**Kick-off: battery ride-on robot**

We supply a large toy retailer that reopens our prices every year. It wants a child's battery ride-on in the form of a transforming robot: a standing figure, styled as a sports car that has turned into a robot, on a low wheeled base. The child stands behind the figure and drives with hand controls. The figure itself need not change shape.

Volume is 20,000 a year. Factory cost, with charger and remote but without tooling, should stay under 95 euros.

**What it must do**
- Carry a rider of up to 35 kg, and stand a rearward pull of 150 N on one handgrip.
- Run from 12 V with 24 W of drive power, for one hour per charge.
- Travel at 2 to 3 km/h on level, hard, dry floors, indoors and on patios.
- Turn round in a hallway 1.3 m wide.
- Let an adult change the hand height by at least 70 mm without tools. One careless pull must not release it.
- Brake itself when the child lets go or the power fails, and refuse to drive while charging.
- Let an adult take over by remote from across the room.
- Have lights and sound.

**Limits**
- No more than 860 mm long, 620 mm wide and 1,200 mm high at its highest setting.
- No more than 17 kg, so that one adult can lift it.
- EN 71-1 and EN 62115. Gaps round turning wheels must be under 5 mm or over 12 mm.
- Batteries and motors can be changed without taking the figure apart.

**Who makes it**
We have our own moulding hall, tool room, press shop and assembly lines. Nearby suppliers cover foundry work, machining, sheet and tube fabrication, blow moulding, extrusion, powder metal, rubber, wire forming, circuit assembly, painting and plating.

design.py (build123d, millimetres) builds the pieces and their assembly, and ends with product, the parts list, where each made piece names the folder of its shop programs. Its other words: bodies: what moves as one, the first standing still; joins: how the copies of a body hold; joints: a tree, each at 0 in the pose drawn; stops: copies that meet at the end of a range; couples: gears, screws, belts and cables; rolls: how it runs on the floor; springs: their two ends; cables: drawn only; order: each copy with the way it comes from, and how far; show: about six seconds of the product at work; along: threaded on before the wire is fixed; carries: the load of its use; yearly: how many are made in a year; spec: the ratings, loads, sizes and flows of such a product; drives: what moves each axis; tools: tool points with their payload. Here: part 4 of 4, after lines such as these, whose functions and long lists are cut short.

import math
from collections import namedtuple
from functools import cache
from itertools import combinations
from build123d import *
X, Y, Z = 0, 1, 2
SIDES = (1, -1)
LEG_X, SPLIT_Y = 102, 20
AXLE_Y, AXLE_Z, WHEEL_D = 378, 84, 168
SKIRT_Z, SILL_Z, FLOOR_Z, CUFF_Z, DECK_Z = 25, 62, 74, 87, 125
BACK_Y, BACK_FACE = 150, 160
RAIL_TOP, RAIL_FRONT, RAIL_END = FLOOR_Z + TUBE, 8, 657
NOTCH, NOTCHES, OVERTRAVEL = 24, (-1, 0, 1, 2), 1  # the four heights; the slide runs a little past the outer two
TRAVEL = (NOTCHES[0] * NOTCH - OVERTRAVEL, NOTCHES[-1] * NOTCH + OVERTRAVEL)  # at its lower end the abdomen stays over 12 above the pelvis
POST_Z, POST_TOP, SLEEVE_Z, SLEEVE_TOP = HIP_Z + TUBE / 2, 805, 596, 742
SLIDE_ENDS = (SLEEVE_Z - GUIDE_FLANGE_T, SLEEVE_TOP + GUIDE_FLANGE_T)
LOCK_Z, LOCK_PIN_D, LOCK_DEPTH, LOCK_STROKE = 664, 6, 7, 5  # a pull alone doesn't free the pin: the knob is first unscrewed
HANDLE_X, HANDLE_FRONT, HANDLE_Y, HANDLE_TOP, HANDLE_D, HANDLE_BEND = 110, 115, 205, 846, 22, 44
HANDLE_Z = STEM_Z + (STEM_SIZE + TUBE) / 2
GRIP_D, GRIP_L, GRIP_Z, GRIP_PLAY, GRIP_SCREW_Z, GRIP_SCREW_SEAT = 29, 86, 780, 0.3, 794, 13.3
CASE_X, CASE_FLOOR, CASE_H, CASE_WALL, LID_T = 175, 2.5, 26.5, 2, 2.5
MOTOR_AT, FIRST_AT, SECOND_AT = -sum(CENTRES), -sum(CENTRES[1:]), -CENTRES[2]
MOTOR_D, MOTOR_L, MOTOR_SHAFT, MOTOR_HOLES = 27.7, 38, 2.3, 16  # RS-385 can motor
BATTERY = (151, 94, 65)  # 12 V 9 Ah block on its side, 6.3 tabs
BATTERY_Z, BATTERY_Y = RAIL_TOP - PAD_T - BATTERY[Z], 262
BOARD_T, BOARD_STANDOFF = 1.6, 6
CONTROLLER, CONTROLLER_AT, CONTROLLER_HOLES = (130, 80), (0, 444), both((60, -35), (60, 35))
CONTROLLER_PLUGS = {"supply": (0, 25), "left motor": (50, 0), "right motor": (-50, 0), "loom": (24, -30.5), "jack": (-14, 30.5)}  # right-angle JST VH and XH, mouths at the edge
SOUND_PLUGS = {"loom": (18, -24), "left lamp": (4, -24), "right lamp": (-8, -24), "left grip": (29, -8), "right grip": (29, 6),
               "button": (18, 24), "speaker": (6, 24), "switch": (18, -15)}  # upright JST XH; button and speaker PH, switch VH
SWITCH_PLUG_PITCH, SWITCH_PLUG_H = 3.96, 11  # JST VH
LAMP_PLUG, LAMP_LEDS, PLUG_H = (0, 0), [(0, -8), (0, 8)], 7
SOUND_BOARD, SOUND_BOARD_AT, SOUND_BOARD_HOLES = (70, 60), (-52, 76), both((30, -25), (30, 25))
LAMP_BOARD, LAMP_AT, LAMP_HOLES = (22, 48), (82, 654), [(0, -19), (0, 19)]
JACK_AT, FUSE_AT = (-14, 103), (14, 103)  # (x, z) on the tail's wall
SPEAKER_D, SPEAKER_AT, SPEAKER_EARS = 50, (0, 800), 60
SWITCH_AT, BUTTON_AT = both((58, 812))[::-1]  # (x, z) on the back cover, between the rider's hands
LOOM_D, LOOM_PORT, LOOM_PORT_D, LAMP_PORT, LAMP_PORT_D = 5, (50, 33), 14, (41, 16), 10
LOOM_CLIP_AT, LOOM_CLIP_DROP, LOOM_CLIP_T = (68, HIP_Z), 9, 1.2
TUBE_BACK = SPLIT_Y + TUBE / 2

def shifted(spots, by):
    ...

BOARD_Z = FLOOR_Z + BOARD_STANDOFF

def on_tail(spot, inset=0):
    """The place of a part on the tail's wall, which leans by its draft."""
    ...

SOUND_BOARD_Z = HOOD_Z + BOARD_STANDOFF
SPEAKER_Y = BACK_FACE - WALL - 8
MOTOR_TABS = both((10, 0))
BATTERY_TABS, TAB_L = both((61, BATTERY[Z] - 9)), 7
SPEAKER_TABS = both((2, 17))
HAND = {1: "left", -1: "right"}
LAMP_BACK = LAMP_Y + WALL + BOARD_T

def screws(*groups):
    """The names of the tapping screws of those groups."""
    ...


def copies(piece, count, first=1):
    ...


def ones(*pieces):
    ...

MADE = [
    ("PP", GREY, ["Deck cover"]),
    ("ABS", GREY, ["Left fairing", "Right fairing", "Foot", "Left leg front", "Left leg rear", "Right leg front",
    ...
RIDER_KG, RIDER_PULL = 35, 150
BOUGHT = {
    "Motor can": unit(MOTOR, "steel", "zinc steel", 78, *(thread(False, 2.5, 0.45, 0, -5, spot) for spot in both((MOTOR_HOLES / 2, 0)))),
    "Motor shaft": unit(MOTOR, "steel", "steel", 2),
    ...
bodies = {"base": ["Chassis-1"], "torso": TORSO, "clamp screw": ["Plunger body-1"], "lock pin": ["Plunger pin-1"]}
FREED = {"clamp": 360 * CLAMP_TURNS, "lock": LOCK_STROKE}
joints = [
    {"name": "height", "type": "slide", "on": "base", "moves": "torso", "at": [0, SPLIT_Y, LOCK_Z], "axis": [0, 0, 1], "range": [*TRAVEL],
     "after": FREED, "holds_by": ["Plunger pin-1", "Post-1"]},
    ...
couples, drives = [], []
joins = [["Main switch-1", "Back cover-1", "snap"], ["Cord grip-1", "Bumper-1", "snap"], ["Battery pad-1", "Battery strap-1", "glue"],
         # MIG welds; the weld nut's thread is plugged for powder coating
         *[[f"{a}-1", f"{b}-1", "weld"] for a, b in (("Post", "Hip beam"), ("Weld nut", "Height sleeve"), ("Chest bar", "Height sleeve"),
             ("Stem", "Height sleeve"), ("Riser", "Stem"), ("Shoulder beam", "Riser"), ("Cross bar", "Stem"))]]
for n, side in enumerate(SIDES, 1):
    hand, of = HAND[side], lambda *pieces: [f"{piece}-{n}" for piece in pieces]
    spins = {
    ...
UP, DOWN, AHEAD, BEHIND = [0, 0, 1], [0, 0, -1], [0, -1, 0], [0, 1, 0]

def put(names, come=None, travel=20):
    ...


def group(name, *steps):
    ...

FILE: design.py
def drive_steps(n, side):
    hand, out, inward, of = HAND[side], [side, 0, 0], [-side, 0, 0], lambda *pieces: [f"{piece}-{n}" for piece in pieces]
    return [
        group(f"{hand} gearmotor", put(of("Gear case")), put(of("Motor can", "Motor shaft"), inward, 70), put(copies("Motor screw", 2, 2 * n - 1), out, 30),
              put(of("Motor pinion"), out, 30),  # the motor's screws have thread lock
              put(copies("Gear pin", 2, 2 * n - 1), out, 35), put(of("First gear"), out, 35), put(of("Second gear"), out, 30),
              put(of("Output gear"), out, 30), put(of("Gear case lid"), out, 40), put(screws(f"{hand} case"), out)),
        put(f"@{hand} gearmotor", out, 150), put(screws(f"{hand} drive"), out, 100),
        group(f"{hand} tyre", put(of("Wheel")), put(of("Wheel bush"), out, 50), put(of("Tyre band"), inward, 55)), put(f"@{hand} tyre", out, 60), put(of("Axle washer"), out),
        {"put": of("Axle clip"), "path": [[0, 0, side * 15], [side * 25, 0, 0]]}, put(of("Wheel cap"), out), put(screws(f"{hand} cap"), out),
    ]


def shoulder_steps(n, side):
    hand, out, inward = HAND[side], [side, 0, 0], [-side, 0, 0]
    return [
        group(f"{hand} trim wheel", put(f"Shoulder wheel-{n}"), put(f"Shoulder cap-{n}", out, 25), put(screws(f"{hand} shoulder cap"), out)),
        group(f"{hand} door", put(f"{hand.title()} wing-1"), put(f"{hand.title()} wing liner-1", inward), put(screws(f"{hand} wing"), inward), put(f"@{hand} trim wheel", inward, 65)),
        put(f"@{hand} door", out, 70),
    ]


order = [
    put("Chassis-1"),
    group("base frame", put("Rail-1"), put(copies("Cross member", 2), [-1, 0, 0]), put("Rail-2", [-1, 0, 0]), put(copies("Caster bush", 4), UP, 30), put(copies("Mast cheek", 4), UP)),
    put("@base frame", UP, 40), put(screws("rails"), DOWN, 60),
    *[put([f"{caster} {piece}-{n}" for piece in ("stem", "fork", "wheel")], DOWN, 90) for caster in ("Caster", "Tail caster") for n in (1, 2)],
    put("Axle-1", [1, 0, 0], 520), *drive_steps(1, 1), *drive_steps(2, -1),
    put("Controller board-1", UP), put(screws("controller"), UP), put("Battery-1", UP, 80),
    group("strap", put("Battery strap-1"), put("Battery pad-1", DOWN)), put("@strap", UP), put(screws("strap"), UP),
    group("deck", put("Deck cover-1"), put(ones("Charge jack", "Fuse holder"), BEHIND, 75), put(ones("Jack nut", "Panel nut"), AHEAD, 30)),
    put("@deck", UP, 220), put(screws("deck cover"), DOWN, 75), put("Deck plate-1", UP, 40), put(screws("deck plate"), UP, 45),
    group("mast", put("Hip beam-1"), put(copies("Leg tube", 2), DOWN), put("Post-1", UP), put("Stop pin-1", BEHIND, 30)),
    put("@mast", UP, 125), *[step for n, side in zip((1, 3), SIDES) for step in (put(copies("Mast bolt", 2, n), [side, 0, 0], 40), put(copies("Mast nut", 2, n), [-side, 0, 0], 12))],
    put("Loom clip-1", BEHIND), put(screws("loom clip"), BEHIND),
    {"put": ones("Left leg rear", "Right leg rear"), "path": [[0, 10, 0], [0, 70, 70]]}, put(screws("leg mounts"), BEHIND, 80),
    {"put": ones("Left leg front", "Right leg front"), "path": [[0, -3, 0], [0, -70, 3]]}, put(screws("legs"), BEHIND, 115),
    put(copies("Foot", 2), AHEAD, 120), put(screws("feet"), DOWN, 40),
    put("Pelvis rear-1", BEHIND, 110), put(screws("pelvis mounts"), BEHIND, 70), put("Pelvis front-1", AHEAD, 100), put(screws("pelvis"), BEHIND, 140),
    group("upper frame", put("Height sleeve-1"), put("Weld nut-1", BEHIND), put("Arm stub-1", [1, 0, 0]), put("Arm stub-2", [-1, 0, 0]),
          put("Chest bar-1", AHEAD), put("Stem-1", BEHIND), put("Riser-1", UP),
          put("Shoulder beam-1", UP), put("Cross bar-1", UP), put(copies("Handlebar", 2), BEHIND, 40)),
    group("chest", put("@upper frame"), put("Guide bush-1", DOWN, 30), put("Guide bush-2", UP, 30),
          {"put": ["Bumper-1"], "path": [[0, 0, -7], [0, -200, 0]]}, put(screws("bumper"), DOWN, 80), put("Cord grip-1", UP)),
    put("Height spring-1", UP, 303), put("@chest", UP, 220), put("Stop pin-2", BEHIND, 30), {"put": ["Sound board-1"], "path": [[0, 0, 15], [0, -5, 0], [0, 0, 80]]}, put(screws("sound board"), UP),
    put(copies("Grip", 2), UP, 80), put(copies("Grip screw", 2), BEHIND), put(copies("Grip rocker", 2), UP, 30),
    *shoulder_steps(1, 1), *shoulder_steps(2, -1), put(screws("wings"), UP),
    group("back", put("Back cover-1"), put("Speaker-1", AHEAD, 40), put(screws("speaker"), AHEAD), put(ones("Start button", "Main switch"), BEHIND, 25), put("Panel nut-2", AHEAD, 40)),
    put("@back", UP, 160), put(screws("back cover"), BEHIND, 85),
    group("head", put("Helmet front-1"), put(ones("Visor", "Crest"), AHEAD, 45), put("Mask-1", AHEAD, 45), put(screws("face"), BEHIND),
          put("Neck plate-1", BEHIND, 30), put("Helmet rear-1", BEHIND, 50), put(screws("head"), BEHIND, 125)),
    group("top", put("Hood-1"), put("@head", UP, 60), put(screws("neck"), DOWN, 130)),
    group("belly", put("Abdomen front-1"), put(ones("Relief plate", "Left lens", "Right lens"), AHEAD, 45), put(screws("relief"), BEHIND),
          put(copies("Lamp board", 2), BEHIND, 100), put(copies("Lens screw", 4), BEHIND)),
    put("Abdomen rear-1", BEHIND, 130), put(screws("abdomen mounts"), BEHIND, 75), put("@belly", AHEAD, 130),
    put(screws("abdomen"), BEHIND, 150), put(ones("Plunger body", "Plunger pin"), BEHIND, 80),
    put("Arm collar-1", [1, 0, 0], 80), put("Arm collar-2", [-1, 0, 0], 80),
    put("Left forearm top-1", [1, 0, 0], 90), put("Right forearm top-1", [-1, 0, 0], 90), put(copies("Fist", 2), AHEAD, 45),
    put(ones("Left forearm bottom", "Right forearm bottom"), DOWN, 40), put(screws("arm mounts", "arms") + copies("Wrist screw", 2), DOWN, 55),
    # Hood and fairings go on last, and come off by themselves for the sound board and the gearmotors.
    put("@top", UP, 200), put(screws("hood nose"), DOWN, 70), put(screws("hood mounts"), UP, 100),
    *[{"put": ones(f"{HAND[side].title()} fairing"), "path": [[side * 10, 0, 0], [0, 0, 120]]} for side in SIDES], put(screws("fairings"), DOWN, 50),
]

# Supply rails and wiring
#   12 V, 6.9 A at most: one 9 Ah block, 10 A fuse, controller plug J1, the two bridges; 1.5 mm2.
#   12 V switched, 0.5 A: resettable fuse F1 and plug J4 of the controller, up the five-core loom to sound board J1, through J9 and the main switch on the back cover;
#     it feeds the sound board, and comes down the loom again for the controller's logic and its relay coils. The loom's other cores are ground and the serial link.
#   3.3 V, 0.1 A: a regulator on each of those boards, for microcontroller, receiver and flash.
#   Charging, 1 A for about 11 hours: the jack's pin, plug J6, resettable fuse F2 and diode D3, so that the open pin is dead; three-core lead.
#     The jack's break contact carries only the relay coils' 60 mA: it can't drive while it charges.
# Loads and inputs:
#   Left and right motor, 1.4 A and 3.2 A at the limit: DRV8874 bridges U1 and U2 (0.2 ohm: 0.4 W running, 2 W at the limit), which report their current to the microcontroller;
#     resettable fuses F3 and F4 (hold 1.5 A, trip 2.8 A), relays K1 and K2, plugs J2 and J3, two wires of 0.75 mm2 each.
#   Brakes: a relay at rest takes its motor off the bridge and puts it across 3.3 ohm, for 1.9 A and 2.8 N m from full speed.
#     Main switch, charging plug, a blown fuse and a bridge's fault output each drop it without firmware.
#   Lamps, 2 x 18 mA: transistor Q1 on the sound board, plugs J2 and J3, twin leads.   Speaker: amplifier U4, plug J7, twin lead.
#   Grip rockers: inputs at J4 and J5, three-core leads; letting go drops that wheel's relay.   Start button: input at J6, twin lead.
# On the sound board each kind of lead has a plug of its own: loom XH 5-way, grips XH 3-way, lamps XH 2-way, button PH 3-way, speaker PH 2-way, main switch VH 2-way.
# The charger and the 2.4 GHz remote are sold with it
# Soft start, slow speed, the cut-out after two seconds at the limit, the remote's override and the tunes are firmware, which is left out
POWER_D, MOTOR_WIRE_D, LEAD_D, BEND_RATIO = 2.6, 2, 3, 3.2
RED, DARK = "red plastic", "black rubber"
WAIST_Z = 620


def lead(d, finish, *corners):
    """A cable along corners, each rounded; what lies above the waist rides on the torso."""
    points = [Vector(corner) for corner in corners]
    runs = [(b - a).normalized() for a, b in zip(points, points[1:])]
    stations = [(points[0], runs[0])]
    for corner, before, after in zip(points[1:], runs, runs[1:]):
        setback = BEND_RATIO * d * math.tan(math.radians(before.get_angle(after)) / 2)
        stations += [(corner - before * setback, before), (corner + after * setback, after)]
    stations.append((points[-1], runs[-1]))
    return {"d": d, "finish": finish, "through": [["torso" if p.Z > WAIST_Z else "base", [round(c, 2) for c in p], [round(c, 3) for c in run]] for p, run in stations]}


def handed(side, *corners):
    return [(side * x, y, z) for x, y, z in corners]


def sound_plug(name, rise, height=PLUG_H):
    x, y = shifted([SOUND_PLUGS[name]], SOUND_BOARD_AT)[0]
    top = SOUND_BOARD_Z + BOARD_T + height
    return [(x, y, top), (x, y, top + rise)]


TAB_Y, TAB_Z = BATTERY_Y + BATTERY[Y] / 2 + TAB_L, BATTERY_Z + BATTERY_TABS[0][1]
OUTER_TAB = BATTERY_TABS[0][0]
PLUG_Z, OVER_FRAME, OVER_BOARD = BOARD_Z + BOARD_T + 4, RAIL_TOP + 5.5, RAIL_TOP + 2.5
TO_THE_TAIL = [(OUTER_TAB, TAB_Y, TAB_Z), (OUTER_TAB, 325, TAB_Z), (OUTER_TAB, 340, OVER_BOARD), (OUTER_TAB, 496, OVER_BOARD)]
SUPPLY_END, JACK_LEAD_END = (CONTROLLER_AT[1] + CONTROLLER_PLUGS[name][1] + PLUG_H for name in ("supply", "jack"))
JACK_END, FUSE_END, FUSE_SIDE = (tuple((on_tail(spot) * Pos(*at)).position) for spot, at in ((JACK_AT, (0, 0, -13)), (FUSE_AT, (0, 0, -27)), (FUSE_AT, (5.3, 0, -20))))
LOOM_X, IN_CLIP = CONTROLLER_PLUGS["loom"][0], (TUBE_BACK + LOOM_CLIP_T + LOOM_D / 2, LOOM_CLIP_AT[1] - LOOM_CLIP_DROP)
cables = [
    lead(POWER_D, RED, *TO_THE_TAIL[:-1], (OUTER_TAB, 508, OVER_BOARD), (FUSE_SIDE[X], 508, OVER_BOARD), (FUSE_SIDE[X], 519, FUSE_SIDE[Z]), FUSE_SIDE),  # battery to fuse
    lead(POWER_D, RED, FUSE_END, (FUSE_END[X], 513, FUSE_END[Z]), (2, 492, PLUG_Z), (2, SUPPLY_END, PLUG_Z)),  # fuse to controller
    lead(POWER_D, DARK, *handed(-1, *TO_THE_TAIL[:-1], (OUTER_TAB, 510, OVER_BOARD), (24, 510, PLUG_Z), (2, 510, PLUG_Z), (2, SUPPLY_END, PLUG_Z))),  # battery to controller
    lead(LEAD_D, DARK, JACK_END, (JACK_END[X], 519, JACK_END[Z]), (JACK_END[X], 490, PLUG_Z), (JACK_END[X], JACK_LEAD_END, PLUG_Z)),  # the jack's pin, sleeve and break contact
    lead(LOOM_D, DARK, (LOOM_X, CONTROLLER_AT[1] + CONTROLLER_PLUGS["loom"][1] - PLUG_H, PLUG_Z), (LOOM_X, 398, PLUG_Z), (LOOM_X, 372, OVER_FRAME),
         (LOOM_X, 348, OVER_FRAME + 1), (81, 316, OVER_FRAME + 1), (81, 285, 85), (81, 187, 85),
         (81, 160, OVER_FRAME), (LEG_X - 18, 100, OVER_FRAME), (LEG_X - 18, 40, OVER_FRAME), (LEG_X - 18, 40, 210), (LEG_X - 13, 35, 240),
         (LEG_X - 13, 35, 446), (LEG_X, IN_CLIP[0], 466), (LEG_X, *IN_CLIP), (34, *IN_CLIP),
         (35, 37, 656), (80, 37, 670), (80, 72, 672), (46, 72, 676), (*LOOM_PORT, 678), (*LOOM_PORT, 754), *sound_plug("loom", 23)[::-1]),  # loom; its loop for the height lies between clip and cord grip, above the collar at every notch
    lead(LEAD_D, DARK, *sound_plug("speaker", 24), (-20, 126, 755), (0, 124, SPEAKER_AT[1] - SPEAKER_TABS[0][1]), (0, SPEAKER_Y - 7, SPEAKER_AT[1] - SPEAKER_TABS[0][1])),
    lead(LEAD_D, DARK, *sound_plug("button", 12), (-10, 88, 775), (BUTTON_AT[0], 100, BUTTON_AT[1]), (BUTTON_AT[0], BACK_FACE - 19, BUTTON_AT[1])),
]
for side in SIDES:
    hand, (plug_x, plug_y) = HAND[side], shifted([CONTROLLER_PLUGS["left motor"]], CONTROLLER_AT)[0]
    for pole, finish in ((1, RED), (-1, DARK)):
        x, y, tab = 120 + 1.2 * pole, AXLE_Y + 26 + 1.2 * pole, (AXLE_Y + MOTOR_AT, AXLE_Z + pole * MOTOR_TABS[0][0])
        cables.append(lead(MOTOR_WIRE_D, finish, *handed(side, (plug_x + PLUG_H, plug_y + 2 * pole, PLUG_Z), (74 + 1.2 * pole, plug_y + 2 * pole, PLUG_Z), (82 + 1.2 * pole, y, 98),
            (x, y, 98), (x, 350, 98), (x, 305, tab[1]), (x, *tab), (CASE_X - MOTOR_L - 5, *tab))))
    rise = sound_plug(f"{hand} lamp", 24 + 6 * side)
    round_the_post = [(LAMP_PORT[0], *rise[1][Y:])] if side > 0 else []
    cables.append(lead(LEAD_D, DARK, *rise, *round_the_post, *handed(side, (*LAMP_PORT, rise[1][Z]), (*LAMP_PORT, 684), (LAMP_AT[0], -20, 684),
        (LAMP_AT[0], -35, LAMP_AT[1]), (LAMP_AT[0], LAMP_BACK + PLUG_H, LAMP_AT[1]))))
    rise = sound_plug(f"{hand} grip", 16)
    cables.append(lead(LEAD_D, DARK, *rise, *handed(side, (80, rise[1][Y], rise[1][Z]), (HANDLE_X, 90, HANDLE_Z), (HANDLE_X, HANDLE_Y - 24, HANDLE_Z),
        (HANDLE_X, HANDLE_Y, HANDLE_Z + 24), (HANDLE_X, HANDLE_Y, GRIP_Z + GRIP_L - 22))))
    pole = [(x + side * SWITCH_PLUG_PITCH / 2, y, z) for x, y, z in sound_plug("switch", 52, SWITCH_PLUG_H)]
    cables.append(lead(MOTOR_WIRE_D, RED, *pole, (SWITCH_AT[0] + 3.5 * side, 110, SWITCH_AT[1]), (SWITCH_AT[0] + 3.5 * side, BACK_FACE - 17.1, SWITCH_AT[1])))

ON_THE_FLOOR = (("wheel", "Tyre band"), ("caster wheel", "Caster wheel"))

product = {
    "name": "Ride-on robot with a car-hood chest",
    "yearly": 20000,
    "pieces": {**{name: {"folder": name.lower().replace(" ", "_"), "material": material, "finish": finish} for material, finish, names in MADE for name in names}, **BOUGHT},
    "bodies": bodies,
    "joins": joins,
    "joints": joints,
    "stops": [*({"joint": "height", "at": at, "between": [f"Guide bush-{n}", f"Stop pin-{n}"]} for n, at in enumerate(TRAVEL, 1)),
              {"joint": "clamp", "at": 0, "between": ["Plunger body-1", "Post-1"]}, {"joint": "lock", "at": 0, "between": ["Plunger pin-1", "Plunger body-1"]}],
    "springs": [{"copy": "Height spring-1", "from": ["base", [0, SPLIT_Y, POST_Z]], "to": ["torso", [0, SPLIT_Y, SLIDE_ENDS[0]]]}],
    "couples": couples,
    "drives": drives,
    "tools": [{"on": "Deck plate-1", "at": [0, 320, DECK_Z], "payload_kg": RIDER_KG}],
    "rolls": {"along": [0, -1, 0], "wheels": [[f"{HAND[side]} {joint}", f"{tyre}-{n}"] for n, side in enumerate(SIDES, 1) for joint, tyre in ON_THE_FLOOR]},
    "carries": [{"on": ["Deck plate-1"], "newtons": round(9.81 * RIDER_KG)}],
    "cables": cables,
    "order": order,
    "show": [
        {"move": {"clamp": FREED["clamp"]}, "seconds": 0.3}, {"move": {"lock": LOCK_STROKE}, "seconds": 0.2},
        {"move": {"height": -NOTCH}, "seconds": 0.6}, {"move": {"height": NOTCHES[-1] * NOTCH}, "seconds": 0.9},
        {"move": {"lock": 0}, "seconds": 0.2}, {"move": {"clamp": 0}, "seconds": 0.3},
        {"light": True, "seconds": 0.4}, {"move": {"roll": 600}, "seconds": 1.8},
        {"move": {"left caster": 180, "right caster": -180}, "seconds": 0.3}, {"move": {"roll": 0}, "seconds": 1.6},
    ],
    "spec": {"size": [None, 855, 1030], "grams": 16300, "volts": 12, "watts": 24, "run_hours": 1,
             "loads": [{"on": "Handlebar-1", "newtons": RIDER_PULL, "way": BEHIND, "at": [HANDLE_X, HANDLE_Y, GRIP_Z + GRIP_L / 2]}]},
}
